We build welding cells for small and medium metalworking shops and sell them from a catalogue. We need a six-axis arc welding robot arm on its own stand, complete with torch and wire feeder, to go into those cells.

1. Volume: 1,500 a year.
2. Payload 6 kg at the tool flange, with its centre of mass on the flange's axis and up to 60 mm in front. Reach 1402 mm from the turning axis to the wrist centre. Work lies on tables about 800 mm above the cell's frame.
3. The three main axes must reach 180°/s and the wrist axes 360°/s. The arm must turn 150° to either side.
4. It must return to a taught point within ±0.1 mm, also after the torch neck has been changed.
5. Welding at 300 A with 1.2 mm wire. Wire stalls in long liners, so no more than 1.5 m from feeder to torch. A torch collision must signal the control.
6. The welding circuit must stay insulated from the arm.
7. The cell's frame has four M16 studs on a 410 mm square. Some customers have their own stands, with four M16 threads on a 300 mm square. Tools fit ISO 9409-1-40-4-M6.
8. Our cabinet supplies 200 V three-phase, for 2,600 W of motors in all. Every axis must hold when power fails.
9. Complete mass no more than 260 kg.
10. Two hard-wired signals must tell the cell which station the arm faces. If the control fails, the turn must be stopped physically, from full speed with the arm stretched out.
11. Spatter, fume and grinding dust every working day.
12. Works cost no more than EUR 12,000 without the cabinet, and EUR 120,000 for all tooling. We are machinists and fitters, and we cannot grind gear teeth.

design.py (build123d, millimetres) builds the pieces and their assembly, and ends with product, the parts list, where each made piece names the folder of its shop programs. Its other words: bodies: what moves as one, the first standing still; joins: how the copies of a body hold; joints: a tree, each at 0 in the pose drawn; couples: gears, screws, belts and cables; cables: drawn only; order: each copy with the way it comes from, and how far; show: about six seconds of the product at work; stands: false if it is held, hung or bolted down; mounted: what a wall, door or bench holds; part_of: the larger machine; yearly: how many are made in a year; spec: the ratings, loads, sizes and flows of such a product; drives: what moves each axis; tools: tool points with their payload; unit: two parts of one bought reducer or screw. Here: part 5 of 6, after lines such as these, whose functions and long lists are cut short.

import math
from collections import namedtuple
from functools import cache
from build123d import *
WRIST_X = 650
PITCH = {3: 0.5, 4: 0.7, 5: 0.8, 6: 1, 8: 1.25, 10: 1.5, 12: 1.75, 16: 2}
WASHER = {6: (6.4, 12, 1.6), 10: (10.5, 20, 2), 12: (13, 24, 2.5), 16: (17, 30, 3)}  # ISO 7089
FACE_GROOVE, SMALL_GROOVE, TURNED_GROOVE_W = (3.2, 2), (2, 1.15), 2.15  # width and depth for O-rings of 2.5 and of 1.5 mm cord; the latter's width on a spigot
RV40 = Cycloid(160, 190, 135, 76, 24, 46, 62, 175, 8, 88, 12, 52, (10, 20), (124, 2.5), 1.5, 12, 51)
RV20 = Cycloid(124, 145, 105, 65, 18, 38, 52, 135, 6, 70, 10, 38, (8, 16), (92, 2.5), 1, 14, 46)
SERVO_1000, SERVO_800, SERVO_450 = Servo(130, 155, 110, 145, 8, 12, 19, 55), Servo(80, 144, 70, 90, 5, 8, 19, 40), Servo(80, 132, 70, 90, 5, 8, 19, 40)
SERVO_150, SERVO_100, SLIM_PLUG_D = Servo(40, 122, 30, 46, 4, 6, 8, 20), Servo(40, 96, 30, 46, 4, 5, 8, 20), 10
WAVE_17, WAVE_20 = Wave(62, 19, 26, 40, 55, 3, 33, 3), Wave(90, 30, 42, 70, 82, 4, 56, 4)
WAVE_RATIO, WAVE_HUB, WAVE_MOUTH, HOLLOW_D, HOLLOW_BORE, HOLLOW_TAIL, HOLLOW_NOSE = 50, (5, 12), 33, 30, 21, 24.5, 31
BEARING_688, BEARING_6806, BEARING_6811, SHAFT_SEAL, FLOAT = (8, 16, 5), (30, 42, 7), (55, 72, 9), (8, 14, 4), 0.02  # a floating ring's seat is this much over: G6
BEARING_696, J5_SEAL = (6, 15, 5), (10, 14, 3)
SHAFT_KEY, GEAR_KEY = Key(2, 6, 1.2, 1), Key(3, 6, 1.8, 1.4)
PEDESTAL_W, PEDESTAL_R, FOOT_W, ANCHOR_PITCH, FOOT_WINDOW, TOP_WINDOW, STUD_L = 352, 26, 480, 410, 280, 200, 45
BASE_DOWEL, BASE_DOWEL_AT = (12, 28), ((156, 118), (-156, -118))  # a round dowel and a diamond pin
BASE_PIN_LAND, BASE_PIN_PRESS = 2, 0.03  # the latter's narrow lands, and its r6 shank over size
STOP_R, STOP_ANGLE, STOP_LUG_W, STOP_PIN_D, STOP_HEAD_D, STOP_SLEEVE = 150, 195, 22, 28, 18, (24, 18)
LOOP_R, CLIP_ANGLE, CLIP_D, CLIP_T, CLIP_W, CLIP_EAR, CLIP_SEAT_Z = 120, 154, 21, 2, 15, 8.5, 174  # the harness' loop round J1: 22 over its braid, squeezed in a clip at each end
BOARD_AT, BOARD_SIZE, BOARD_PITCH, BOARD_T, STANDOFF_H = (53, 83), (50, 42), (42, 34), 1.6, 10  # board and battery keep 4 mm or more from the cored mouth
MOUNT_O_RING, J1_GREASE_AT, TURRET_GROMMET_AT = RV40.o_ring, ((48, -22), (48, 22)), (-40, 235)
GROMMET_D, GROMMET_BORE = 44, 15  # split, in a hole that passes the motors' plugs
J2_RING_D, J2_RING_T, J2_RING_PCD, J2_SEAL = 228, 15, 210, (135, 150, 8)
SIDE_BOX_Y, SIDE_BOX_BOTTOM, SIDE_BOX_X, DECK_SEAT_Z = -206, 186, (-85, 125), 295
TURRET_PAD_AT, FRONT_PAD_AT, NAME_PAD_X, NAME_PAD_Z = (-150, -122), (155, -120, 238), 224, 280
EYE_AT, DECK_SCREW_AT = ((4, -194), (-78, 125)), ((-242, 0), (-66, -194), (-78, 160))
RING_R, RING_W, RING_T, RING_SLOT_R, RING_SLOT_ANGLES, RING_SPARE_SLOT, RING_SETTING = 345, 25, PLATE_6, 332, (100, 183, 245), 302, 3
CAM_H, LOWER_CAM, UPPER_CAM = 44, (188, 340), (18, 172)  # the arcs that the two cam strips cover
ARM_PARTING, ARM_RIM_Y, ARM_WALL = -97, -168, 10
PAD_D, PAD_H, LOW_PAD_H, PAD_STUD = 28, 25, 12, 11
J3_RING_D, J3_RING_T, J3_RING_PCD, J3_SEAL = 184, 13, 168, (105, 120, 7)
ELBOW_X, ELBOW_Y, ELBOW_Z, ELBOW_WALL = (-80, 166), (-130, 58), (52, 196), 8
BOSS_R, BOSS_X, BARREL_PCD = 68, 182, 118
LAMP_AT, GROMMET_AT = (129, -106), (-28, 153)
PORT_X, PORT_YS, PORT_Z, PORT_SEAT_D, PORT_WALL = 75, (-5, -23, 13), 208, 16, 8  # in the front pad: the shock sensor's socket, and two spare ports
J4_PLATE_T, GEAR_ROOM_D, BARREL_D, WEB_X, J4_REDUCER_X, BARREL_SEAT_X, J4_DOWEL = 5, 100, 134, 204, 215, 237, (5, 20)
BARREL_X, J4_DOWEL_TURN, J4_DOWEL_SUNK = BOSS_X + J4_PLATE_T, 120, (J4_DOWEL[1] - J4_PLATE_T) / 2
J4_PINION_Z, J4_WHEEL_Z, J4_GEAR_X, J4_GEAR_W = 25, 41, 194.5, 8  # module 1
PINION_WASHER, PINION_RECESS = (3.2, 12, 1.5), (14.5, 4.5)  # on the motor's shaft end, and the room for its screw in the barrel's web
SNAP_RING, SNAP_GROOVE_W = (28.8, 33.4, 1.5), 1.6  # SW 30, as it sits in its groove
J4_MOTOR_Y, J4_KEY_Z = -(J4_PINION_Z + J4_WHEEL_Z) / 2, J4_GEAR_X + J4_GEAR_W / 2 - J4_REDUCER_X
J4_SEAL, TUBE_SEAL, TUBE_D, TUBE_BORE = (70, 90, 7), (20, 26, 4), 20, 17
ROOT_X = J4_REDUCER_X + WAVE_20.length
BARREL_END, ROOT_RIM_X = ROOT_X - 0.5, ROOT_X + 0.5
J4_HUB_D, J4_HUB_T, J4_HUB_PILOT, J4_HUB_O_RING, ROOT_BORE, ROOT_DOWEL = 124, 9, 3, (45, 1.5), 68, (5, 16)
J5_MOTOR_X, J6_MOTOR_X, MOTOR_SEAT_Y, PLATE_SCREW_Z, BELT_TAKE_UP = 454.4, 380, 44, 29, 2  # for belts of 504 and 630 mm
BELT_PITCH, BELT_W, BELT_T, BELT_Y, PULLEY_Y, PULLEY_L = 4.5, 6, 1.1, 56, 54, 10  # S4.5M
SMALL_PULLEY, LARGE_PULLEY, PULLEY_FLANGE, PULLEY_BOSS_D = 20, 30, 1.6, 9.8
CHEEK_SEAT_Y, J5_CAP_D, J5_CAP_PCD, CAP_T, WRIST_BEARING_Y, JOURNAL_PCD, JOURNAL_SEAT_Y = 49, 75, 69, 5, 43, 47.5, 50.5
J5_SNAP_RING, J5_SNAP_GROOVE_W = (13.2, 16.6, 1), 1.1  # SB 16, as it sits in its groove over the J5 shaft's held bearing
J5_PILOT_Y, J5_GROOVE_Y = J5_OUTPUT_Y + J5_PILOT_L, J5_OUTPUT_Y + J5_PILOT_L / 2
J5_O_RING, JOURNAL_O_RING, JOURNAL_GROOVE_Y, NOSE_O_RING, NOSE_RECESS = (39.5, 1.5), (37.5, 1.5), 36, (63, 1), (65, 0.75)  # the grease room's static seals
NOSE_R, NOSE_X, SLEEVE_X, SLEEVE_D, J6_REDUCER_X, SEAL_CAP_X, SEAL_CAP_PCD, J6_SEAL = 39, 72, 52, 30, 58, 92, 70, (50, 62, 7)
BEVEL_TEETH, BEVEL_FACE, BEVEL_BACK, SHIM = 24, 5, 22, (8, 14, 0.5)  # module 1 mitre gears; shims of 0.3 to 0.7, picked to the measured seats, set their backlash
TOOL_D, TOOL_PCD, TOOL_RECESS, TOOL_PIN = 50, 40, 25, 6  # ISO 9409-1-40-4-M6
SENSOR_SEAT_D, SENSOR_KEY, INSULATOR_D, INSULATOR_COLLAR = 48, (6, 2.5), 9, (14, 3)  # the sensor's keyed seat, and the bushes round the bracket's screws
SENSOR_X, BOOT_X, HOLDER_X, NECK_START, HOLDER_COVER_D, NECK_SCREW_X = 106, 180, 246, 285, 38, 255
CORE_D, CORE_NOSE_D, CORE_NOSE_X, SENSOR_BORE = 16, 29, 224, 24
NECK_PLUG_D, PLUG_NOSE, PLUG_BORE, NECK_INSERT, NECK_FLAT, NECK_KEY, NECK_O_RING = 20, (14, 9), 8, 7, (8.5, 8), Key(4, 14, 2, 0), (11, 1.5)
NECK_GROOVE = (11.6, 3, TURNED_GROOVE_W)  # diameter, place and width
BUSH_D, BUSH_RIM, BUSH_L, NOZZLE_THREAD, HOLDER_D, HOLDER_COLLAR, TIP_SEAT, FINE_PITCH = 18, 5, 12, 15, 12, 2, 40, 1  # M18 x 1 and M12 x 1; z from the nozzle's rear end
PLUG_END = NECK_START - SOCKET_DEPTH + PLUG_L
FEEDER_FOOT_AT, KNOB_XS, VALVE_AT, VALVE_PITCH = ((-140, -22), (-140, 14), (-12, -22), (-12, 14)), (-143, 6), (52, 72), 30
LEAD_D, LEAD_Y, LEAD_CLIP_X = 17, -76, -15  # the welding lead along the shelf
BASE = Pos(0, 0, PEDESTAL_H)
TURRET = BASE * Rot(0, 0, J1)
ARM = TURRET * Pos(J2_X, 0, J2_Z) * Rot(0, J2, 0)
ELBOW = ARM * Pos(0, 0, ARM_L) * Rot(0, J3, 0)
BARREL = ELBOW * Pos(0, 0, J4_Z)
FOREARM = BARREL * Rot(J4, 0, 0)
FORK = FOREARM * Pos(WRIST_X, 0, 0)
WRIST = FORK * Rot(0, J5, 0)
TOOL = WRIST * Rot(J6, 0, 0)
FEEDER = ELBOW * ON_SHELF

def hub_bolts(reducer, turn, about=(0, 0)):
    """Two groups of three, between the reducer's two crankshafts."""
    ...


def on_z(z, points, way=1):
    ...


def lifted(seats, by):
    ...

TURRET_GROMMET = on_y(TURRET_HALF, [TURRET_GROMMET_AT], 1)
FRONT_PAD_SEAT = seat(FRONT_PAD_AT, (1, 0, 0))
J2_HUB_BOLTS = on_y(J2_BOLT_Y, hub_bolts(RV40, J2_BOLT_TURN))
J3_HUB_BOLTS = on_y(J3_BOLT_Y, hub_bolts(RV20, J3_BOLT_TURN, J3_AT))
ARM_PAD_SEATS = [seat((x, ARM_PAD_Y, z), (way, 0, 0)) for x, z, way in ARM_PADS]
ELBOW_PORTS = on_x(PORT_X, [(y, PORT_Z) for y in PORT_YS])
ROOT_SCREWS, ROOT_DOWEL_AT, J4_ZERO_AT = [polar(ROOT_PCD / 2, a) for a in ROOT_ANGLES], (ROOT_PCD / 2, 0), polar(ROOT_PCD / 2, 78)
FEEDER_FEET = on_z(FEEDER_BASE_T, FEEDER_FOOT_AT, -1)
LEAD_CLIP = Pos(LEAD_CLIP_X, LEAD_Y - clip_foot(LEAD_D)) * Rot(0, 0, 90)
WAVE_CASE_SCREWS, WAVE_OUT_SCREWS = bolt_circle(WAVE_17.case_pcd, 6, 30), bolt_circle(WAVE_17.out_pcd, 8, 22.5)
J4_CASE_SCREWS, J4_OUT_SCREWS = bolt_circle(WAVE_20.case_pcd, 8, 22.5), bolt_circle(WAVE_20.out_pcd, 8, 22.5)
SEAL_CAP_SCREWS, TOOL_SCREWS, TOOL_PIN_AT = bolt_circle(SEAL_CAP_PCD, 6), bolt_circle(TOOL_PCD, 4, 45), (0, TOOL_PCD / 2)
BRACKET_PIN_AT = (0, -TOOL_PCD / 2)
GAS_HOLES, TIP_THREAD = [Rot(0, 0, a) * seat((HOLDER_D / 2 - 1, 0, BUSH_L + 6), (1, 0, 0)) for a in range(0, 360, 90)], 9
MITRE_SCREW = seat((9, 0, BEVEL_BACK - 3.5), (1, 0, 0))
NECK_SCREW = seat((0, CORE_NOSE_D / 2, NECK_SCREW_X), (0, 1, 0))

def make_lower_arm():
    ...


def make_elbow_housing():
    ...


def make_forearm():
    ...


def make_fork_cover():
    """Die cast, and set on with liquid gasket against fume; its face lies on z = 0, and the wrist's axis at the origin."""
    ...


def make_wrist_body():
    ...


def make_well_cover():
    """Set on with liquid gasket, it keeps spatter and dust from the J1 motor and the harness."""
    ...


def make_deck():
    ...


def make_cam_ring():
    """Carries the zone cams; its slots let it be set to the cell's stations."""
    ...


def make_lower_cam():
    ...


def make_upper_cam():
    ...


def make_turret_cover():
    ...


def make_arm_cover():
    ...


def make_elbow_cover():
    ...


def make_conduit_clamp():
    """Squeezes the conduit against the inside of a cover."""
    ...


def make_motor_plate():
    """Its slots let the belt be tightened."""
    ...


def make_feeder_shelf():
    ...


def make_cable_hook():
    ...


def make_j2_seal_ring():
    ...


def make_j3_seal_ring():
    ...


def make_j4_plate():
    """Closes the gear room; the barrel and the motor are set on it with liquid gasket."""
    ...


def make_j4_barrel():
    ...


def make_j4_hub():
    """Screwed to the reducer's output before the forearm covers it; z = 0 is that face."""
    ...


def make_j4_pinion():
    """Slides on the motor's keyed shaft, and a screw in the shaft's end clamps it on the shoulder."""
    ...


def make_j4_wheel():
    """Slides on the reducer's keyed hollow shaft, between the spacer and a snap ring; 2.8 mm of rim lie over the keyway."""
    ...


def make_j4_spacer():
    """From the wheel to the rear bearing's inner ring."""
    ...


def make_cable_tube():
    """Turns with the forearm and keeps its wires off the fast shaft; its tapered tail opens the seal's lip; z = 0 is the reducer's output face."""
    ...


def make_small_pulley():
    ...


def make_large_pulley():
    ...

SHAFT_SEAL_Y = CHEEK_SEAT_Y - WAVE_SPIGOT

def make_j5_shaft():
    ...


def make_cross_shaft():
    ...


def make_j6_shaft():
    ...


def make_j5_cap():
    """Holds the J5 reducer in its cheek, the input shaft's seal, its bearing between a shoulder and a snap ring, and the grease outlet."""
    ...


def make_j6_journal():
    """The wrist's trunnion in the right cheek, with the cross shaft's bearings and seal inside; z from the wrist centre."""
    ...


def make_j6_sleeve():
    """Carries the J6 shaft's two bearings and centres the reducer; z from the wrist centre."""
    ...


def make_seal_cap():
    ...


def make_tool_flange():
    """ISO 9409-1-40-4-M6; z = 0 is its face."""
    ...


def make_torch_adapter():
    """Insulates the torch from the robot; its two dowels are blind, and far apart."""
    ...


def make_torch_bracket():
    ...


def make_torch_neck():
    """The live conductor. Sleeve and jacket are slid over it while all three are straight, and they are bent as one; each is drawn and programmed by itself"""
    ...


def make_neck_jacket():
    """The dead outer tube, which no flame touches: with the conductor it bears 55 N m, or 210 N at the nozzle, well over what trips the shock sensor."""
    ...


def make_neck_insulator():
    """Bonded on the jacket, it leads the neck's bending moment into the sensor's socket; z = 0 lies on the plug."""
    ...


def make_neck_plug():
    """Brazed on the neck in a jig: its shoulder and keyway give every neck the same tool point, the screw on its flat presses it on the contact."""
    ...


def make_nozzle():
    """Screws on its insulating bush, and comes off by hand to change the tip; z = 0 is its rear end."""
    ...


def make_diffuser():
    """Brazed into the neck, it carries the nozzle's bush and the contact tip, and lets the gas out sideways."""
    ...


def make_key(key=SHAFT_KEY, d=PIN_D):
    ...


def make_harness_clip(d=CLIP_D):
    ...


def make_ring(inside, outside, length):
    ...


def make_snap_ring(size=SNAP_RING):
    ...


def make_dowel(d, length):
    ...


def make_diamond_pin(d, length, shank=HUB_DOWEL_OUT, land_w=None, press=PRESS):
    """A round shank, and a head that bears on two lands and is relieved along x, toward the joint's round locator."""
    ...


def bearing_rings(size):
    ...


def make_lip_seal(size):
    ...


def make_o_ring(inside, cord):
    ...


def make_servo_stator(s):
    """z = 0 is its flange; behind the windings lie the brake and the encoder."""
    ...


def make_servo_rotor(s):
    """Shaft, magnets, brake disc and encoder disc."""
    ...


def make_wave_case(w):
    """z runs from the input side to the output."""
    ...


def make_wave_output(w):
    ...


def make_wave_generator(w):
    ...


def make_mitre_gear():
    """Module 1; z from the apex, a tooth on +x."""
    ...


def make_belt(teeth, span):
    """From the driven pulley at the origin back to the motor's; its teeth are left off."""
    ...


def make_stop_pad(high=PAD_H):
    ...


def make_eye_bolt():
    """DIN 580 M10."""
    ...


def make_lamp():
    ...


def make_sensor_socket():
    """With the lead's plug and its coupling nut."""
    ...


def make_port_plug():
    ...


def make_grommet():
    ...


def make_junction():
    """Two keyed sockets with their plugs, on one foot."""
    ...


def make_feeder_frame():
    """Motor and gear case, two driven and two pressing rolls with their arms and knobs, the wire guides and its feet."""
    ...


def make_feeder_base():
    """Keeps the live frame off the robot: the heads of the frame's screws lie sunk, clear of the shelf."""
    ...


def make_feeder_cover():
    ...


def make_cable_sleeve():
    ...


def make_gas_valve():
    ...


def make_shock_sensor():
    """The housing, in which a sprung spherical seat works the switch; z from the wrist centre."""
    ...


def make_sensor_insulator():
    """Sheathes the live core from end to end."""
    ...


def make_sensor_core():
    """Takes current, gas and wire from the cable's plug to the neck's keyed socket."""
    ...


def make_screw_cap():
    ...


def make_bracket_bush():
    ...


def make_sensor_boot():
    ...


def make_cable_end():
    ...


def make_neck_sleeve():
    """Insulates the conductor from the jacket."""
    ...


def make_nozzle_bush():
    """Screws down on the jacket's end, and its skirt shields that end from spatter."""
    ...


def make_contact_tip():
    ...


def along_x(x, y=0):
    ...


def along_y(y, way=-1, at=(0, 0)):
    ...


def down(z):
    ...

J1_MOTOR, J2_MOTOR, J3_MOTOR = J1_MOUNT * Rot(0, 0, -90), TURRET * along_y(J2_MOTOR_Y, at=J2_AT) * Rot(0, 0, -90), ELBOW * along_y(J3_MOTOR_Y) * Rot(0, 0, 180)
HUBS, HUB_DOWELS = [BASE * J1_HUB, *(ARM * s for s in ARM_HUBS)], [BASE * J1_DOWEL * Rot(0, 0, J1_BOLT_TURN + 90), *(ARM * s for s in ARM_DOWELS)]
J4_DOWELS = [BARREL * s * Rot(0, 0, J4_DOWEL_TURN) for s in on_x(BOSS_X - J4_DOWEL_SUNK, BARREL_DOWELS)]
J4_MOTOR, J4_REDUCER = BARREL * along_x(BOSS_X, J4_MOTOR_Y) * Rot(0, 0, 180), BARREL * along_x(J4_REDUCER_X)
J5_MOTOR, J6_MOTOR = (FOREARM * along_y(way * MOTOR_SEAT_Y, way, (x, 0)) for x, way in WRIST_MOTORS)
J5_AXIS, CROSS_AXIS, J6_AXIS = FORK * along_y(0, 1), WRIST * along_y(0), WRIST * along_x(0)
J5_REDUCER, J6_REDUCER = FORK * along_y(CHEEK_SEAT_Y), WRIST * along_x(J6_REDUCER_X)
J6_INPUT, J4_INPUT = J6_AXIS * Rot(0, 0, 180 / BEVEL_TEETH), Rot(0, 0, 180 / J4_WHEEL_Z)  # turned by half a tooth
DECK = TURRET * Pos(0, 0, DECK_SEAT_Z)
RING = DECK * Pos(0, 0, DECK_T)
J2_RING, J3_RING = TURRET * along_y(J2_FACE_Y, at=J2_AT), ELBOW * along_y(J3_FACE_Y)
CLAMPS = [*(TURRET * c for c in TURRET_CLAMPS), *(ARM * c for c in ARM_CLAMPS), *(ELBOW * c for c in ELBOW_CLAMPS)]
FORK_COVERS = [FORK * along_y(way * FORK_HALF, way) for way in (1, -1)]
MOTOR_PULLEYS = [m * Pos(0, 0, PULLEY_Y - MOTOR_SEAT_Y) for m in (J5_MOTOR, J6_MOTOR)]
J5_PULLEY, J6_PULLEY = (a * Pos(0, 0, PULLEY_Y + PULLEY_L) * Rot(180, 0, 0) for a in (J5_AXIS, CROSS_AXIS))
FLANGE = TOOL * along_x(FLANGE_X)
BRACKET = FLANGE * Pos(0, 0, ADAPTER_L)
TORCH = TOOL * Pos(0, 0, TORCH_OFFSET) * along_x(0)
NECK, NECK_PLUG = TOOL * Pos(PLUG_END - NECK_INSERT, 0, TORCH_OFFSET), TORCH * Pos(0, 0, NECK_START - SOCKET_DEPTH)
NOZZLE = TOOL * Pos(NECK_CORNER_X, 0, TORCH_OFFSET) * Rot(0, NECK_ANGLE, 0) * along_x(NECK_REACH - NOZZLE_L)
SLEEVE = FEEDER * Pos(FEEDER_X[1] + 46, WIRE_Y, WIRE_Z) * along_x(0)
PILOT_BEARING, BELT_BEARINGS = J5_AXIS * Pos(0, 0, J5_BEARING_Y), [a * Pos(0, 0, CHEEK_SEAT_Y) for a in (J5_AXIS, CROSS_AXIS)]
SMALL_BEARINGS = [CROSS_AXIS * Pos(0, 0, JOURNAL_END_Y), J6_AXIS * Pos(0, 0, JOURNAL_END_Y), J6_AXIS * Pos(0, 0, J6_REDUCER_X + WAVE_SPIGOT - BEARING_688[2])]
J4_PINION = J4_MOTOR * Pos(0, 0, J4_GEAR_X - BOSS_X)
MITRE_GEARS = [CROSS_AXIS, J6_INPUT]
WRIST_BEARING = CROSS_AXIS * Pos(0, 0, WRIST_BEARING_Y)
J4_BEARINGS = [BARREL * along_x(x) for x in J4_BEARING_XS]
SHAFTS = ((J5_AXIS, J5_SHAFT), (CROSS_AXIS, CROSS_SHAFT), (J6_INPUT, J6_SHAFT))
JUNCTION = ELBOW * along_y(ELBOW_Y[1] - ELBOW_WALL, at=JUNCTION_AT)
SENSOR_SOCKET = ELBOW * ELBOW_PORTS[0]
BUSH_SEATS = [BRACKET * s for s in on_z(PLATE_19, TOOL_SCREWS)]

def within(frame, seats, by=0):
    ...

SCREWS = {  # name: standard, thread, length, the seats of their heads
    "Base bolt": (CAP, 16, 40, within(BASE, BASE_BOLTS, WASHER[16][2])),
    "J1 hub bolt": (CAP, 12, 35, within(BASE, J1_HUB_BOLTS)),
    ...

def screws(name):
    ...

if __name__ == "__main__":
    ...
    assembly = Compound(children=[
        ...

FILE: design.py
        J2_RING * make_j2_seal_ring(),  # J2 seal ring-1
        J2_RING * Pos(0, 0, J2_RING_T - J2_SEAL[2] + 0.5) * make_lip_seal(J2_SEAL),  # J2 seal-1
        TURRET * along_y(SIDE_BOX_Y) * make_turret_cover(),  # Turret cover-1
        TURRET * make_well_cover(),  # Well cover-1
        *[c * make_conduit_clamp() for c in CLAMPS],  # Conduit clamp
        *[s * make_stop_pad() for s in (DECK * Pos(*TURRET_PAD_AT), ARM * ARM_PAD_SEATS[0], TURRET * FRONT_PAD_SEAT)],  # Stop pad

        ARM * ARM_PAD_SEATS[1] * make_stop_pad(LOW_PAD_H),  # Low stop pad-1
        DECK * make_deck(),  # Deck-1
        *[RING * Pos(*p) * make_eye_bolt() for p in EYE_AT],  # Eye bolt
        RING * make_cam_ring(),  # Cam ring-1
        RING * Pos(0, 0, RING_T - CAM_H) * Rot(0, 0, LOWER_CAM[0]) * make_lower_cam(),  # Lower cam-1
        RING * Rot(0, 0, UPPER_CAM[0]) * make_upper_cam(),  # Upper cam-1
        # lower arm
        ARM * make_lower_arm(),  # Lower arm-1
        *[s * make_ring(*WASHER[12]) for s in within(ARM, J2_HUB_BOLTS)],  # J2 hub washer
        *[s * make_ring(*WASHER[10]) for s in within(ARM, J3_HUB_BOLTS)],  # J3 hub washer
        ARM * along_y(ARM_RIM_Y) * make_arm_cover(),  # Arm cover-1
        # elbow and J4
        ELBOW * make_elbow_housing(),  # Elbow housing-1
        ELBOW * along_y(ELBOW_Y[0]) * make_elbow_cover(),  # Elbow cover-1
        J3_RING * make_j3_seal_ring(),  # J3 seal ring-1
        J3_RING * Pos(0, 0, J3_RING_T - J3_SEAL[2] + 0.5) * make_lip_seal(J3_SEAL),  # J3 seal-1
        ELBOW * Pos(*LAMP_AT, ELBOW_Z[1] - 4) * make_lamp(),  # Servo lamp-1
        SENSOR_SOCKET * make_sensor_socket(),  # Sensor socket-1
        *[ELBOW * s * make_port_plug() for s in ELBOW_PORTS[1:]],  # Port plug
        *[s * make_grommet() for s in (ELBOW * along_y(ELBOW_Y[1], 1, GROMMET_AT), TURRET * TURRET_GROMMET[0])],  # Grommet
        BARREL * along_x(BOSS_X) * make_j4_plate(),  # J4 plate-1
        JUNCTION * make_junction(),  # Wrist junction-1
        J4_DOWELS[0] * make_dowel(*J4_DOWEL),  # J4 dowel-1
        J4_DOWELS[1] * make_diamond_pin(*J4_DOWEL, J4_DOWEL_SUNK),  # J4 diamond pin-1
        BARREL * along_x(BARREL_X + 2) * down(0) * make_lip_seal(TUBE_SEAL),  # Tube seal-1
        BARREL * along_x(BARREL_X) * make_j4_barrel(),  # J4 barrel-1
        BARREL * along_x(BARREL_END - J4_SEAL[2]) * make_lip_seal(J4_SEAL),  # J4 seal-1
        J4_MOTOR * make_servo_stator(SERVO_150),  # J4 motor-1
        J4_MOTOR * make_servo_rotor(SERVO_150),  # J4 rotor-1
        J4_PINION * make_j4_pinion(),  # J4 pinion-1
        J4_PINION * Pos(0, 0, J4_GEAR_W) * make_ring(*PINION_WASHER),  # Pinion washer-1
        BARREL * along_x(J4_GEAR_X) * J4_INPUT * make_j4_wheel(),  # J4 wheel-1
        BARREL * along_x(J4_GEAR_X + J4_GEAR_W) * make_j4_spacer(),  # J4 spacer-1
        BARREL * along_x(J4_GEAR_X - SNAP_RING[2]) * make_snap_ring(),  # J4 snap ring-1
        J4_REDUCER * J4_INPUT * Pos(0, 0, J4_KEY_Z) * make_key(GEAR_KEY, HOLLOW_D),  # J4 key-1
        J4_REDUCER * make_wave_case(WAVE_20),  # J4 reducer case-1
        FOREARM * along_x(J4_REDUCER_X) * make_wave_output(WAVE_20),  # J4 reducer output-1
        J4_REDUCER * J4_INPUT * make_wave_generator(WAVE_20),  # J4 wave generator-1
        *[b * bearing_rings(BEARING_6806)[0] for b in J4_BEARINGS],  # J4 bearing inner
        *[b * bearing_rings(BEARING_6806)[1] for b in J4_BEARINGS],  # J4 bearing outer
        # forearm
        FOREARM * make_forearm(),  # Forearm-1
        FOREARM * along_x(ROOT_X) * make_j4_hub(),  # J4 hub-1
        FOREARM * along_x(ROOT_X + SMALL_GROOVE[1] / 2) * make_o_ring(*J4_HUB_O_RING),  # J4 hub O-ring-1
        FOREARM * along_x(ROOT_RIM_X, ROOT_DOWEL_AT[0]) * make_dowel(*ROOT_DOWEL),  # Root dowel-1
        FOREARM * along_x(ROOT_X) * make_cable_tube(),  # Cable tube-1
        *[c * make_fork_cover() for c in FORK_COVERS],  # Fork cover
        *[m * make_motor_plate() for m in (J5_MOTOR, J6_MOTOR)],  # Motor plate
        *[m * make_servo_stator(SERVO_100) for m in (J5_MOTOR, J6_MOTOR)],  # Wrist motor
        *[m * make_servo_rotor(SERVO_100) for m in (J5_MOTOR, J6_MOTOR)],  # Wrist rotor
        *[p * make_small_pulley() for p in (*MOTOR_PULLEYS, J6_PULLEY)],  # Small pulley
        J5_PULLEY * make_large_pulley(),  # Large pulley-1
        FORK * along_y(BELT_Y, 1) * make_belt(LARGE_PULLEY, WRIST_X - J5_MOTOR_X),  # J5 belt-1
        FORK * along_y(-BELT_Y) * make_belt(SMALL_PULLEY, WRIST_X - J6_MOTOR_X),  # J6 belt-1
        J5_AXIS * make_j5_shaft(),  # J5 shaft-1
        J5_AXIS * Pos(0, 0, CHEEK_SEAT_Y) * make_j5_cap(),  # J5 cap-1
        BELT_BEARINGS[0] * Pos(0, 0, BEARING_688[2]) * make_snap_ring(J5_SNAP_RING),  # J5 snap ring-1
        # wrist
        CROSS_AXIS * make_j6_journal(),  # J6 journal-1
        CROSS_AXIS * Pos(0, 0, JOURNAL_GROOVE_Y + TURNED_GROOVE_W / 2) * make_o_ring(*JOURNAL_O_RING),  # Journal O-ring-1
        *[J5_AXIS * Pos(0, 0, y) * make_o_ring(*J5_O_RING) for y in (CHEEK_SEAT_Y + SMALL_GROOVE[1] / 2, J5_GROOVE_Y)],  # J5 O-ring
        WRIST * along_x(NOSE_X + NOSE_RECESS[1] / 2) * make_o_ring(*NOSE_O_RING),  # Nose O-ring-1
        *[r * make_wave_case(WAVE_17) for r in (J5_REDUCER, J6_REDUCER)],  # Wrist reducer case
        *[r * make_wave_output(WAVE_17) for r in (WRIST * along_y(CHEEK_SEAT_Y), TOOL * along_x(J6_REDUCER_X))],  # Wrist reducer output
        *[r * make_wave_generator(WAVE_17) for r in (J5_REDUCER, J6_INPUT * Pos(0, 0, J6_REDUCER_X))],  # Wrist wave generator
        *[a * Pos(0, 0, z) * make_key() for a, s in SHAFTS for z in s.keys],  # Shaft key
        J5_AXIS * Pos(0, 0, SHAFT_SEAL_Y) * make_lip_seal(J5_SEAL),  # J5 seal-1
        CROSS_AXIS * Pos(0, 0, SHAFT_SEAL_Y) * make_lip_seal(SHAFT_SEAL),  # Shaft seal-1
        *[a * Pos(0, 0, BEVEL_BACK) * make_ring(*SHIM) for a in MITRE_GEARS],  # Mitre shim
        *[b * bearing_rings(BEARING_688)[0] for b in SMALL_BEARINGS],  # Shaft bearing inner
        *[b * bearing_rings(BEARING_688)[1] for b in SMALL_BEARINGS],  # Shaft bearing outer
        *[b * bearing_rings(BEARING_688)[0] for b in BELT_BEARINGS],  # Belt bearing inner
        *[b * bearing_rings(BEARING_688)[1] for b in BELT_BEARINGS],  # Belt bearing outer
        PILOT_BEARING * bearing_rings(BEARING_696)[0],  # Pilot bearing inner-1
        PILOT_BEARING * bearing_rings(BEARING_696)[1],  # Pilot bearing outer-1
        WRIST_BEARING * bearing_rings(BEARING_6811)[0],  # Wrist bearing inner-1
        WRIST_BEARING * bearing_rings(BEARING_6811)[1],  # Wrist bearing outer-1
        WRIST * make_wrist_body(),  # Wrist body-1
        CROSS_AXIS * make_cross_shaft(),  # Cross shaft-1
        J6_INPUT * make_j6_shaft(),  # J6 shaft-1
        *[a * make_mitre_gear() for a in MITRE_GEARS],  # Mitre gear
        J6_AXIS * make_j6_sleeve(),  # J6 sleeve-1
        WRIST * along_x(NOSE_X) * make_seal_cap(),  # Seal cap-1
        WRIST * along_x(SEAL_CAP_X - J6_SEAL[2]) * make_lip_seal(J6_SEAL),  # J6 seal-1
        FLANGE * make_tool_flange(),  # Tool flange-1
        # torch
        *[s * make_dowel(TOOL_PIN, 16) for s in (FLANGE * Pos(*TOOL_PIN_AT, -7.5), BRACKET * Pos(*BRACKET_PIN_AT, -9))],  # Tool dowel
        FLANGE * make_torch_adapter(),  # Torch adapter-1
        BRACKET * make_torch_bracket(),  # Torch bracket-1
        *[s * make_bracket_bush() for s in BUSH_SEATS],  # Bracket bush
        *[s * make_ring(*WASHER[6]) for s in lifted(BUSH_SEATS, INSULATOR_COLLAR[1])],  # Bracket washer
        TORCH * make_shock_sensor(),  # Shock sensor-1
        TORCH * make_sensor_insulator(),  # Sensor insulator-1
        TORCH * make_sensor_core(),  # Sensor core-1
        TORCH * NECK_SCREW * Pos(0, 0, (HOLDER_COVER_D - CORE_NOSE_D) / 2) * make_screw_cap(),  # Neck screw cap-1
        TORCH * make_sensor_boot(),  # Sensor boot-1
        TORCH * make_cable_end(),  # Torch cable end-1
        NECK * make_torch_neck(),  # Torch neck-1
        NECK_PLUG * make_neck_plug(),  # Neck plug-1
        NECK_PLUG * Pos(0, 0, NECK_GROOVE[1] + NECK_GROOVE[2] / 2) * make_o_ring(*NECK_O_RING),  # Neck O-ring-1
        NECK * make_neck_sleeve(),  # Neck sleeve-1
        NECK * make_neck_jacket(),  # Neck jacket-1
        TORCH * Pos(0, 0, PLUG_END) * make_neck_insulator(),  # Neck insulator-1
        NOZZLE * make_nozzle_bush(),  # Nozzle bush-1
        NOZZLE * make_diffuser(),  # Diffuser-1
        NOZZLE * Pos(0, 0, TIP_SEAT) * make_contact_tip(),  # Contact tip-1
        NOZZLE * make_nozzle(),  # Nozzle-1
        # wire feeder
        FEEDER * make_feeder_shelf(),  # Feeder shelf-1
        FEEDER * make_cable_hook(),  # Cable hook-1
        FEEDER * make_feeder_frame(),  # Feeder frame-1
        FEEDER * make_feeder_base(),  # Feeder base-1
        FEEDER * LEAD_CLIP * make_harness_clip(LEAD_D),  # Lead clip-1
        FEEDER * make_feeder_cover(),  # Feeder cover-1
        SLEEVE * make_cable_sleeve(),  # Cable sleeve-1
        FEEDER * Pos(*VALVE_AT) * make_gas_valve(),  # Gas valve-1
        # screws
        *screws("Base bolt"),  # Base bolt
        *screws("J1 hub bolt"),  # J1 hub bolt
        *screws("Panel screw"),  # Panel screw
        *screws("Socket screw"),  # Socket screw
        *screws("Board screw"),  # Board screw
        *screws("Battery screw"),  # Battery screw
        *screws("Earth screw"),  # Earth screw
        *screws("Clip screw"),  # Clip screw
        *screws("Guide screw"),  # Guide screw
        *screws("Post screw"),  # Post screw
        *screws("Switch screw"),  # Switch screw
        *screws("Guard screw"),  # Guard screw
        *screws("Mount screw"),  # Mount screw
        *screws("J1 case screw"),  # J1 case screw
        *screws("J1 motor screw"),  # J1 motor screw
        *screws("Gear screw"),  # Gear screw
        *screws("J2 case screw"),  # J2 case screw
        *screws("J2 ring screw"),  # J2 ring screw
        *screws("J2 motor screw"),  # J2 motor screw
        *screws("Turret cover screw"),  # Turret cover screw
        *screws("Well cover screw"),  # Well cover screw
        *screws("Deck screw"),  # Deck screw
        *screws("Ring screw"),  # Ring screw
        *screws("Clamp screw"),  # Clamp screw
        *screws("J2 hub bolt"),  # J2 hub bolt
        *screws("J3 hub bolt"),  # J3 hub bolt
        *screws("Arm cover screw"),  # Arm cover screw
        *screws("Grease plug"),  # Grease plug
        *screws("J3 case screw"),  # J3 case screw
        *screws("J3 ring screw"),  # J3 ring screw
        *screws("J3 motor screw"),  # J3 motor screw
        *screws("Elbow cover screw"),  # Elbow cover screw
        *screws("J4 motor screw"),  # J4 motor screw
        *screws("Pinion screw"),  # Pinion screw
        *screws("J4 case screw"),  # J4 case screw
        *screws("Barrel screw"),  # Barrel screw
        *screws("Root screw"),  # Root screw
        *screws("Forearm screw"),  # Forearm screw
        *screws("Junction screw"),  # Junction screw
        *screws("Wrist motor screw"),  # Wrist motor screw
        *screws("Plate screw"),  # Plate screw
        *screws("Pulley screw"),  # Pulley screw
        *screws("Mitre screw"),  # Mitre screw
        *screws("J5 case screw"),  # J5 case screw
        *screws("J5 cap screw"),  # J5 cap screw
        *screws("J5 hub screw"),  # J5 hub screw
        *screws("Journal screw"),  # Journal screw
        *screws("Fork cover screw"),  # Fork cover screw
        *screws("J6 case screw"),  # J6 case screw
        *screws("Seal cap screw"),  # Seal cap screw
        *screws("Flange screw"),  # Flange screw
        *screws("Bracket screw"),  # Bracket screw
        *screws("Collar screw"),  # Collar screw
        *screws("Neck screw"),  # Neck screw
        *screws("Shelf screw"),  # Shelf screw
        *screws("Hook screw"),  # Hook screw
        *screws("Feeder screw"),  # Feeder screw
        *screws("Feeder foot screw"),  # Feeder foot screw
        *screws("Valve screw"),  # Valve screw
        *screws("Lead clip screw"),  # Lead clip screw
        *screws("Drain plug"),  # Drain plug
        *screws("Wrist filler plug"),  # Wrist filler plug
        *screws("Wrist outlet plug"),  # Wrist outlet plug
    ])


# ================================================================ the product
def copies(*names):
    """Names with a number stand; a screw's name gives all its copies; (name, numbers) gives those."""
    out = []
    for n in names:
        out += [f"{n[0]}-{k}" for k in n[1:]] if isinstance(n, tuple) else [f"{n}-{k + 1}" for k in range(len(SCREWS[n][3]))] if n in SCREWS else [n]
    return out


def point(frame, *p):
    return [round(v, 4) for v in (frame * Pos(*p)).position]


def way(frame, *p):
    return [round(v, 7) for v in (frame * Pos(*p)).position - frame.position]


def made(name, material, finish, **more):
    return {name: {"folder": name.lower().replace(" ", "_"), "material": material, "finish": finish, **more}}


def bought(name, what, finish=None, material=None, grams=None, **more):
    return {name: {k: v for k, v in dict(bought=what, finish=finish, material=material, grams=grams, **more).items() if v is not None}}


def thread(m, seats, depth, male=False, pitch=None):
    return [{"male": male, "d": m, "pitch": pitch or PITCH[m], "from": point(s, 0, 0, 0), "to": point(s, 0, 0, -depth)} for s in seats]


def servo(stator, rotor, watts, rpm, size, grams, threads=()):
    rating = f"{watts} W, {watts * 30 / math.pi / rpm:.2f} N m at {rpm} rpm, {2 * max(rpm, 2500)} rpm at most"
    what = f"AC servo motor 200 V {rating}, {size.frame} mm flange, with shaft seal, 24 V holding brake and 17-bit absolute encoder"
    return bought(stator, what, "#2e2d2c paint", "steel", round(0.75 * grams)) | bought(rotor, what, "steel", "steel", round(0.25 * grams), threads=list(threads))


def reducer(names, what, grams, threads):
    return {k: v for name, g, t in zip(names, grams, ([], threads, [])) for k, v in bought(name, what, "steel", "steel", g, threads=t).items()}


def lip_seal(name, size):
    return bought(name, "shaft seal DIN 3760 A {} x {} x {}".format(*size), "black rubber", "rubber NBR")


IVORY, BLUE, YELLOW, GREY = "#e9e1cf paint", "#2f86c8 paint", "#d2ab1e paint", "#6f6a66 paint"
CAST_AL, BAR_AL, SHEET_AL, STEEL, GEAR_STEEL = "aluminium A356", "aluminium 6061-T6", "aluminium 5052-H32", "mild steel S235", "case-hardening steel 16MnCr5"
HERE, FOUR, SIX = [Location()], range(1, 5), range(1, 7)
INPUT_GEARS, CARRIER_BODIES = ("Input gear-1", "Input gear-2", "J3 input gear-1"), ("base", "lower arm", "lower arm")
OUTPUTS = ("Large reducer output-1", "Large reducer output-2", "Small reducer output-1")
TURNED = ("Large reducer case-1", "Large reducer output-2", "Small reducer case-1")  # J1 and J3 turn the reducer's case, J2 its carrier
CRANKS = [[f"{size} reducer input-{k}" for k in pair] for size, pair in (("Large", (1, 2)), ("Large", (3, 4)), ("Small", (1, 2)))]
FEEDER_UNIT = "four-roll wire feeder 24 V 100 W with encoder, wire 0.8 to 1.6 mm, on an insulating base"
SENSOR_UNIT = "torch shock sensor with limit switch 24 V, 350 A, its live core insulated from the housing, keyed neck socket"
WAVE_17_NAME = "flat strain wave reducer size 17, 50:1, 11 N m rated, 23 N m peak, with sealed crossed roller bearing and keyed hub"
pieces = [
    made("Foot plate", STEEL, "#3a4f66 paint"), made("Pedestal wall", STEEL, BLUE), made("Top plate", STEEL, BLUE), made("Base", "cast iron", "#5b93c8 paint"),
    made("Connector panel", STEEL, "#5b93c8 paint"), made("Battery board", "FR4", "green plastic"), made("Switch post", STEEL, GREY), made("Switch guard", STEEL, YELLOW),
    made("Guard side", STEEL, YELLOW),
    made("Turret", CAST_AL, IVORY), made("Motor mount", BAR_AL, "aluminium"), made("Input gear", GEAR_STEEL, "steel"), made("J2 seal ring", BAR_AL, IVORY),
    made("Turret cover", SHEET_AL, IVORY),
    made("Conduit clamp", SHEET_AL, "aluminium"), made("Deck", STEEL, GREY), made("Cam ring", STEEL, "#8a8078 paint"), made("Lower cam", STEEL, "#d8cdb0 paint"),
    made("Upper cam", STEEL, "#d8cdb0 paint"),
    made("Lower arm", CAST_AL, IVORY), made("Arm cover", SHEET_AL, IVORY), made("Elbow housing", CAST_AL, IVORY), made("Elbow cover", SHEET_AL, IVORY),
    made("J3 seal ring", BAR_AL, IVORY),
    made("J4 plate", BAR_AL, IVORY), made("J4 barrel", BAR_AL, IVORY), made("J4 pinion", GEAR_STEEL, "steel"), made("J4 wheel", GEAR_STEEL, "steel"),
    made("Cable tube", "steel C45", "steel"),
    made("Forearm", CAST_AL, IVORY), made("Fork cover", "aluminium A380", IVORY), made("Motor plate", STEEL, "zinc steel"), made("Small pulley", BAR_AL, "aluminium"),
    made("Large pulley", BAR_AL, "aluminium"),
    made("J5 shaft", "alloy steel 42CrMo4", "steel"), made("Cross shaft", "alloy steel 42CrMo4", "steel"), made("J6 shaft", "alloy steel 42CrMo4", "steel"),
    made("J5 cap", "steel C45", "blackened steel"), made("J6 journal", "aluminium 7075-T6", "aluminium"), made("J6 sleeve", BAR_AL, "aluminium"),
    made("Wrist body", CAST_AL, IVORY), made("Seal cap", BAR_AL, "#5d544e paint"), made("Tool flange", "steel C45", "blackened steel"),
    made("Torch adapter", "phenolic laminate", "#7a5a40 plastic"), made("Torch bracket", BAR_AL, "#6b5d55 paint"),
    made("Torch neck", "copper", "copper"), made("Nozzle", "copper", "nickel", threads=thread(BUSH_D, [down(0)], NOZZLE_THREAD, pitch=FINE_PITCH)),
    made("Diffuser", "brass C360", "brass", threads=thread(HOLDER_D, on_z(BUSH_L, [(0, 0)]), BUSH_L + BUSH_RIM - 2, True, FINE_PITCH)
         + thread(6, on_z(TIP_SEAT, [(0, 0)]), TIP_THREAD)),
    made("Feeder shelf", STEEL, IVORY), made("Cable hook", STEEL, IVORY),
    made("J3 input gear", GEAR_STEEL, "steel"), made("J4 hub", "aluminium 7075-T6", "aluminium"), made("Neck plug", "brass C360", "brass"),
    made("Stop pin", "structural steel S355", "blackened steel"), *(made(f"Guide {name}", STEEL, "zinc steel") for name in ("floor", "wall", "shelf")),
    made("Well cover", STEEL, "#4f4d4f paint"), made("J4 spacer", "steel C45", "steel"), made("Neck jacket", "stainless steel 304", "stainless steel"),
    made("Neck insulator", "phenolic laminate", "white plastic"),
    *(bought(name, f"{standard} M{m}x{length}", "blackened steel" if "hub" in name else "zinc steel") for name, (standard, m, length, _) in SCREWS.items()),
    bought("Anchor stud", f"ROD M16x{STUD_L}", hosted=True),  # it goes on into the cell's frame; only what stands out is drawn
    bought("Anchor nut", "ISO4032 M16"), bought("Foot washer", "ISO7089 M16"),
    *(bought(f"{joint} hub washer", "hardened washer ISO 7089 300 HV {} x {} x {}".format(*WASHER[m]), "steel", "steel") for joint, m in (("J2", 12), ("J3", 10))),
    bought("Bracket washer", "ISO7089 M6"), bought("Mitre shim", "shim ring DIN 988 {} x {} x {}".format(*SHIM), "steel", "steel"),
    bought("Bracket bush", "glass-epoxy insulating shoulder bush for M6", "#b9a86a plastic", "phenolic laminate", 2),
    bought("Stop sleeve", "polyurethane buffer bush {} x {} x {}".format(STOP_HEAD_D, *STOP_SLEEVE), "#d08a2e plastic", "TPU", 4),
    bought("Pinion washer", "shaft end washer {} x {} x {}".format(*PINION_WASHER), "steel", "steel"),
    bought("J4 snap ring", f"snap ring SW {HOLLOW_D} for shafts, {SNAP_RING[2]} thick", "blackened steel", "spring steel", flexible=True),
    bought("J5 snap ring", f"snap ring SB {BEARING_688[1]} for bores, {J5_SNAP_RING[2]} thick", "blackened steel", "spring steel", flexible=True),
    bought("Lead clip", f"rubber-lined P-clip DIN 3016 {LEAD_D} x {CLIP_W}", "zinc steel", "steel", 13),
    bought("Wrist junction", "panel connector pair, 24 poles 5 A 250 V, keyed and latched", "black plastic", "plastic", 45),
    bought("Harness clip", f"rubber-lined P-clip DIN 3016 {CLIP_D} x {CLIP_W}", "zinc steel", "steel", 15),
    *(bought(name, f"parallel key DIN 6885 A {key.w} x {key.w} x {key.length}", "steel", "steel") for name, key in (("Shaft key", SHAFT_KEY), ("J4 key", GEAR_KEY))),
    bought("Earth lug", "ring terminal DIN 46234 4-2.5", "tin", "copper", 1),
    servo("J1 motor", "J1 rotor", 800, 3000, SERVO_800, 4000, thread(6, on_z(SERVO_800.reach, [(0, 0)]), 16)),
    servo("J2 motor", "J2 rotor", 1000, 2000, SERVO_1000, 7500, thread(6, on_z(SERVO_1000.reach, [(0, 0)]), 16)),
    servo("J3 motor", "J3 rotor", 450, 2500, SERVO_450, 2800, thread(6, on_z(SERVO_450.reach, [(0, 0)]), 16)),
    servo("J4 motor", "J4 rotor", 150, 3000, SERVO_150, 800, thread(3, on_z(SERVO_150.reach, [(0, 0)]), 8)), servo("Wrist motor", "Wrist rotor", 100, 3000, SERVO_100, 700),
    reducer(("Large reducer case", "Large reducer output", "Large reducer input"), "cycloidal reducer RV-40E size, 121:1, with angular contact bearings and output seal",
            (3400, 5500, 200), thread(12, on_z(RV40.length, hub_bolts(RV40, 0)), 24)),
    reducer(("Small reducer case", "Small reducer output", "Small reducer input"), "cycloidal reducer RV-20E size, 121:1, with angular contact bearings and output seal",
            (1700, 2700, 150), thread(10, on_z(RV20.length, hub_bolts(RV20, 0)), 20)),
    reducer(("J4 reducer case", "J4 reducer output", "J4 wave generator"), "hollow strain wave reducer size 20, 50:1, with crossed roller bearing", (600, 560, 220),
            thread(4, on_z(WAVE_20.length, J4_OUT_SCREWS), 14)),
    reducer(("Wrist reducer case", "Wrist reducer output", "Wrist wave generator"), WAVE_17_NAME, (260, 150, 45), thread(3, on_z(WAVE_17.length, WAVE_OUT_SCREWS), 9)),
    *(bought(f"{name} bearing {ring}", what.format(*size), "steel", "steel") for ring in ("inner", "outer") for name, what, size in (
        ("Shaft", "open ball bearing 688 W5 C3 {} x {} x {}, no shields", BEARING_688), ("Pilot", "open ball bearing 696 {} x {} x {}, no shields", BEARING_696),
        ("Belt", "sealed ball bearing 688-2RS C3 {} x {} x {}, greased for life", BEARING_688))),
    *(bought(f"J4 bearing {ring}", "ball bearing 6806 {} x {} x {}".format(*BEARING_6806), "steel", "steel", grams) for ring, grams in (("inner", 10), ("outer", 16))),
    bought("Wrist bearing inner", "sealed ball bearing 6811-2RS 55 x 72 x 9", "steel", "steel", 33),
    bought("Wrist bearing outer", "sealed ball bearing 6811-2RS 55 x 72 x 9", "steel", "steel", 50),
    bought("Mitre gear", "stock mitre gear module 1, 24 teeth, hardened, with keyway", "steel", "steel", 20, threads=thread(3, [MITRE_SCREW], 4)),
    bought("J5 belt", "toothed belt S4.5M 504 x 6", "black rubber", "rubber CR", 6), bought("J6 belt", "toothed belt S4.5M 630 x 6", "black rubber", "rubber CR", 7),

    lip_seal("J2 seal", J2_SEAL), lip_seal("J3 seal", J3_SEAL), lip_seal("J4 seal", J4_SEAL), lip_seal("J6 seal", J6_SEAL), lip_seal("Tube seal", TUBE_SEAL),
    lip_seal("Shaft seal", SHAFT_SEAL), bought("J5 seal", "shaft seal G {} x {} x {}, single lip".format(*J5_SEAL), "black rubber", "rubber NBR"),
    bought("Large O-ring", f"ORING {RV40.body - 3.2}x2"), bought("Small O-ring", f"ORING {RV20.body - 3.2}x2"),
    bought("Motor O-ring", f"ORING {SERVO_800.pilot + 2.5}x1.5"), bought("J2 motor O-ring", f"ORING {SERVO_1000.pilot + 2.5}x1.5"),
    *(bought(name, "ORING {}x{}".format(*size)) for name, size in (("Mount O-ring", MOUNT_O_RING), ("Hub O-ring", RV40.o_ring), ("J3 hub O-ring", RV20.o_ring), ("Neck O-ring", NECK_O_RING),
                                                                   ("J4 hub O-ring", J4_HUB_O_RING), ("J5 O-ring", J5_O_RING), ("Journal O-ring", JOURNAL_O_RING), ("Nose O-ring", NOSE_O_RING))),
    *(bought(name, "ISO2338 {}x{}".format(*size)) for name, size in (("Base dowel", BASE_DOWEL), ("J4 dowel", J4_DOWEL), ("Root dowel", ROOT_DOWEL), ("Tool dowel", (TOOL_PIN, 16)))),
    *(bought(name, "diamond locating pin {} x {}, hardened and ground, shank r6".format(*size), "steel", "steel")
      for name, size in (("Hub dowel", RV40.dowel), ("J3 hub dowel", RV20.dowel), ("J4 diamond pin", J4_DOWEL))),
    bought("Base diamond pin", "diamond locating pin {} x {}, lands {} wide, hardened and ground, shank r6".format(*BASE_DOWEL, BASE_PIN_LAND), "steel", "steel"),
    bought("Standoff", f"STANDOFF M3x{STANDOFF_H}"),
    bought("Main socket", "heavy-duty connector size 10 B, 42 poles 10 A 250 V, keyed, with lever and hood", "#8d9094 paint", "aluminium", 380),
    bought("Battery", "lithium thionyl chloride battery pack 3.6 V 19 Ah with fuse, plug and foot", "#2b4f9c plastic", "plastic", 125),
    bought("Zone switch", "inductive safety switch 24 V, 8 mm range", "#9a9c9e plastic", "plastic", 220, threads=thread(5, on_z(0, [(0, -24), (0, 24)], -1), 12)),
    *(bought(name, f"polyurethane buffer {PAD_D} x {high} with M8 stud", "#d08a2e plastic", "TPU", high + 3, threads=thread(8, HERE, PAD_STUD, True)) for name,
      high in (("Stop pad", PAD_H), ("Low stop pad", LOW_PAD_H))),
    bought("Eye bolt", "eye bolt DIN 580 M10", "zinc steel", "steel", 110, threads=thread(10, HERE, 17, True)),
    bought("Servo lamp", "LED signal lamp 24 V 0.5 W, M12", "#e0651c plastic", "plastic", 20, threads=thread(12, HERE, 14, True)),
    bought("Sensor socket", "panel socket M12, 4 poles 24 V, keyed, with plug", "#d9d6d0 plastic", "plastic", 18, threads=thread(12, HERE, PORT_WALL + 2, True)),
    bought("Port plug", "blanking plug M12", "black plastic", "PA6", 4, threads=thread(12, HERE, PORT_WALL, True)),
    bought("Grommet", f"split cable grommet {GROMMET_D} x {GROMMET_BORE}", "black rubber", "rubber NBR"),
    bought("Shock sensor", SENSOR_UNIT, "aluminium", "aluminium", 420), bought("Sensor insulator", SENSOR_UNIT, "#cdb08c plastic", "phenolic laminate", 100),
    bought("Sensor core", SENSOR_UNIT, "brass", "brass", 280, threads=thread(6, [NECK_SCREW], 4.5)), bought("Neck screw cap", "hole plug for 7 mm", "#b9b09c plastic", "PA6", 1),
    bought("Sensor boot", SENSOR_UNIT, "#77787c plastic", "rubber CR", 90),
    bought("Torch cable end", "coaxial welding cable 350 A, torch plug", "#3b3a3c plastic", "plastic", 350),
    bought("Cable sleeve", "coaxial welding cable 350 A, feeder plug with sleeve", "#1486e0 plastic", "plastic", 350),
    bought("Neck sleeve", "glass-braided silicone sleeve 12.5 x 15", "#c9b8a6 plastic", "silicone", 13),
    bought("Nozzle bush", "nozzle insulator bush 350 A, M12 x 1 inside, M18 x 1 outside", "white plastic", "phenolic laminate", 5,
           threads=thread(HOLDER_D, on_z(BUSH_L, [(0, 0)]), BUSH_L + BUSH_RIM - 2.5, False, FINE_PITCH)
               + thread(BUSH_D, on_z(BUSH_L, [(0, 0)]), BUSH_L, True, FINE_PITCH)),
    bought("Contact tip", "contact tip M6 x 38 for 1.2 mm wire", "copper", "copper", 11, threads=thread(6, HERE, 7, True)),
    bought("Feeder frame", FEEDER_UNIT, "#7d7672 paint", "aluminium", 3690, threads=thread(4, FEEDER_FEET, 10)),
    bought("Feeder base", FEEDER_UNIT, "#8a4a40 plastic", "phenolic laminate", 160), bought("Feeder cover", FEEDER_UNIT, "#7f86a0 plastic", "PC", 150),
    bought("Gas valve", "gas solenoid valve 24 V 4 W", "aluminium", "brass", 180),
]

bodies = {
    "base": ["Base-1"],
    "turret": copies("Turret-1", "Motor mount-1", "Mount O-ring-1", "Grommet-2", "Harness clip-2", "Clip screw-2", ("Grease plug", 6, 7, 8), ("Large reducer case", 1, 2),
                     ("Large O-ring", 1, 2), "J1 motor-1", "J2 motor-1", "Motor O-ring-1", "J2 motor O-ring-1", "J2 seal ring-1", "J2 seal-1",
                     "Turret cover-1", "Conduit clamp-1", "Well cover-1", "Well cover screw",
                     ("Stop pad", 1, 3), "Deck-1", ("Eye bolt", 1, 2), "Mount screw", "J1 case screw", "J1 motor screw", "J2 case screw", "J2 ring screw",
                     "J2 motor screw", "Turret cover screw", "Deck screw", "Ring screw", ("Clamp screw", 1, 2)),
    "cam ring": ["Cam ring-1", "Lower cam-1", "Upper cam-1"],
    "lower arm": copies("Lower arm-1", "Arm cover-1", "Hub O-ring-2", "J3 hub O-ring-1", "Hub dowel-2", "J3 hub dowel-1",
                        "Large reducer output-2", "Small reducer output-1", ("Conduit clamp", 2, 3), "Stop pad-2", "Low stop pad-1",
                        ("J2 hub washer", *SIX), ("J3 hub washer", *SIX), "J2 hub bolt", "J3 hub bolt", "Arm cover screw",
                        ("Clamp screw", 3, 4, 5, 6), ("Grease plug", 1, 2)),
    "elbow": copies("Elbow housing-1", "Elbow cover-1", "Small reducer case-1", "Small O-ring-1", "J3 motor-1", "Motor O-ring-2", "J3 seal ring-1", "J3 seal-1",
                    "Servo lamp-1", "Sensor socket-1", ("Port plug", 1, 2), "Grommet-1", "Conduit clamp-4", "J4 plate-1", "J4 dowel-1", "J4 diamond pin-1", "J4 bearing outer-1", "Wrist junction-1", "Junction screw",
                    "Tube seal-1", "J4 barrel-1", "J4 seal-1", "J4 motor-1", "J4 reducer case-1", "Feeder shelf-1", "Cable hook-1", "Feeder frame-1", "Feeder cover-1",
                    "Feeder base-1", "Cable sleeve-1", "Gas valve-1", "Lead clip-1", "Lead clip screw",
                    "J3 case screw", "J3 ring screw", "J3 motor screw", "Elbow cover screw", "J4 motor screw", "J4 case screw", "Barrel screw", "Shelf screw",
                    "Hook screw", "Feeder screw", "Feeder foot screw", "Valve screw", ("Clamp screw", 7, 8), ("Grease plug", 3, 4, 5)),
    "forearm": copies("Forearm-1", "J4 reducer output-1", "Cable tube-1", ("Fork cover", 1, 2), ("Motor plate", 1, 2), ("Wrist motor", 1, 2), "J5 belt-1", "J6 belt-1",
                      "J5 cap-1", "Wrist reducer case-1", "J4 hub-1", "Root dowel-1", "J4 bearing outer-2", "J5 seal-1", "Wrist outlet plug-1", "Forearm screw", "J4 hub O-ring-1",
                      "J5 O-ring-1", "Belt bearing outer-1", "Wrist bearing outer-1", "Root screw", "Wrist motor screw", "Plate screw", "J5 case screw",
                      "J5 cap screw", "J5 snap ring-1", "Fork cover screw"),
    "wrist": copies("Wrist body-1", "Wrist reducer output-1", "Wrist reducer case-2", ("Shaft bearing outer", 1, 2, 3), "Pilot bearing outer-1", "Belt bearing outer-2",
                    "Wrist bearing inner-1", "J6 journal-1", "J6 sleeve-1", "Seal cap-1", "J6 seal-1", "Shaft seal-1", "J5 O-ring-2", "Journal O-ring-1", "Nose O-ring-1", "Wrist filler plug",
                    "J5 hub screw", "Journal screw", "J6 case screw", "Seal cap screw"),
    "torch": copies("Tool flange-1", "Wrist reducer output-2", ("Tool dowel", 1, 2), "Torch adapter-1", "Torch bracket-1", "Shock sensor-1", "Sensor boot-1",
                    "Sensor insulator-1", "Sensor core-1", "Neck screw cap-1", "Neck plug-1", "Neck O-ring-1", ("Bracket bush", *FOUR), ("Bracket washer", *FOUR), "Wrist outlet plug-2",
                    "Torch cable end-1", "Torch neck-1", "Neck insulator-1", "Neck sleeve-1", "Neck jacket-1",
                    "Nozzle bush-1", "Diffuser-1", "Contact tip-1", "Nozzle-1", "Flange screw", "Bracket screw", "Collar screw", "Neck screw"),
    **{f"J{k} motor shaft": [f"J{k} rotor-1", pinion, f"Gear screw-{k}"] for k, pinion in enumerate(INPUT_GEARS, 1)},
    **{f"J{k} crank {n}": [crank] for k, pair in enumerate(CRANKS, 1) for n, crank in enumerate(pair, 1)},
    "J4 motor shaft": ["J4 rotor-1", "J4 pinion-1", "Pinion washer-1", "Pinion screw-1"],
    "J4 input": copies("J4 wave generator-1", "J4 wheel-1", "J4 spacer-1", "J4 snap ring-1", "J4 key-1", ("J4 bearing inner", 1, 2)),
    "J5 motor shaft": ["Wrist rotor-1", "Small pulley-1", "Pulley screw-1"],
    "J5 input": copies("J5 shaft-1", ("Shaft key", 1, 2), "Wrist wave generator-1", "Large pulley-1", "Pulley screw-3", "Pilot bearing inner-1", "Belt bearing inner-1"),
    "J6 motor shaft": ["Wrist rotor-2", "Small pulley-2", "Pulley screw-2"],
    "J6 cross shaft": copies("Cross shaft-1", ("Shaft key", 3, 4), "Mitre shim-1", "Mitre gear-1", "Mitre screw-1", "Small pulley-3", "Pulley screw-4", "Shaft bearing inner-1",
                             "Belt bearing inner-2"),
    "J6 input": copies("J6 shaft-1", ("Shaft key", 5, 6), "Mitre shim-2", "Mitre gear-2", "Mitre screw-2", "Wrist wave generator-2", ("Shaft bearing inner", 2, 3)),
}
X, Y, Z = (1, 0, 0), (0, 1, 0), (0, 0, 1)


def hinge(name, on, moves, frame, axis, limits=None, posed=0, at=(0, 0, 0), **more):
    return {"name": name, "type": "hinge", "on": on, "moves": moves, "at": point(frame, *at), "axis": way(frame, *axis),
            **({"range": [v - posed for v in limits]} if limits else {}), **more}


def spins(body, on, frame, axis=Z, at=(0, 0, 0)):
    return hinge(body, on, body, frame, axis, at=at)


def put(frame, direction, travel, *names):
    return {"put": copies(*names), "from": way(frame, *direction), "travel": travel}


def drive_in(name, *numbers):
    """Screws go in along their own axis."""
    _, m, length, seats = SCREWS[name]
    return put(seats[numbers[0] - 1 if numbers else 0], Z, length + 5, (name, *numbers) if numbers else name)


def reach_in(name, k, *moves):
    """A screw that is brought in from the side, under something, before it is driven."""
    return {"put": [f"{name}-{k}"], "path": [way(SCREWS[name][3][k - 1], 0, 0, SCREWS[name][2] + 2), *moves]}


def group(name, first, *steps):
    return {"group": name, "steps": [{"put": copies(*first)}, *steps]}


def minus(axis):
    return tuple(-v for v in axis)


def stretch(name):
    return {"put": [name], "in_place": "opened"}


def bearing(k, name="Shaft"):
    return f"{name} bearing inner-{k}", f"{name} bearing outer-{k}"


def cycloid(k, case, o_ring):
    return group(f"J{k} reducer", (case, OUTPUTS[k - 1], *CRANKS[k - 1]), stretch(o_ring))


def hub_seal(k, o_ring, dowel):
    return [put(HUBS[k - 1], Z, 15, o_ring), put(HUBS[k - 1], Z, 20, dowel)]


def motor_set(k, frame, o_ring, *more):
    return group(f"J{k} motor set", (f"J{k} motor-1", f"J{k} rotor-1"), put(frame, Z, 70, o_ring), put(frame, Z, 40, INPUT_GEARS[k - 1]),
                 drive_in("Gear screw", k), *more)


def big_motor(k, frame, o_ring):
    return [motor_set(k, frame, o_ring), put(frame, minus(Z), 260, f"@J{k} motor set"), drive_in(f"J{k} motor screw")]


def wrist_motor(k, frame):
    return [group(f"wrist motor set {k}", (f"Wrist motor-{k}", f"Wrist rotor-{k}"), put(frame, Z, 30, f"Motor plate-{k}"),
                  drive_in("Wrist motor screw", 2 * k - 1, 2 * k), put(frame, Z, 20, f"Small pulley-{k}"), drive_in("Pulley screw", k)),
                  put(frame, Z, 130, f"@wrist motor set {k}"), drive_in("Plate screw", 2 * k - 1, 2 * k)]


def closed(name, frame, *clamps):
    """Its clamps are shut round the conduit, and the cover then takes the conduit into the link."""
    return [group(f"{name} set", (f"{name}-1",), *(s for k in clamps for s in (put(frame, Y, 20, f"Conduit clamp-{k}"), drive_in("Clamp screw", 2 * k - 1, 2 * k)))),
            put(frame, minus(Y), 80, f"@{name} set"), drive_in(f"{name} screw")]


STUDS = ("Anchor stud", 1, 2, 3, 4)
order = [
    group("pedestal", ("Foot plate-1",), put(BASE, Y, 320, "Pedestal wall-1"), put(BASE, minus(Y), 320, "Pedestal wall-2"), put(BASE, Z, 50, "Top plate-1")),
    {"put": copies(STUDS)}, put(BASE, Z, 60, "@pedestal"), put(BASE, Z, 35, ("Foot washer", *STUDS[1:])), put(BASE, Z, 35, ("Anchor nut", *STUDS[1:])),
    put(BASE, Z, 20, "Base dowel-1", "Base diamond pin-1"),
    # waist: built upside down on the turret; the harness is laid in its loop and shut in both clips before the base goes on. At J1 = 0 both clips face the connector box, where a hand and a key reach them
    cycloid(1, "Large reducer case-1", "Large O-ring-1"),
    motor_set(1, J1_MOTOR, "Motor O-ring-1", put(J1_MOTOR, Z, 60, "Motor mount-1"), drive_in("J1 motor screw"), drive_in("Grease plug", 7, 8),
              put(BASE, Z, 220, "Mount O-ring-1")),
    group("loop guide", ("Guide floor-1",), put(BASE, Z, 20, "Guide wall-1"), put(BASE, Z, 30, "Guide shelf-1")),
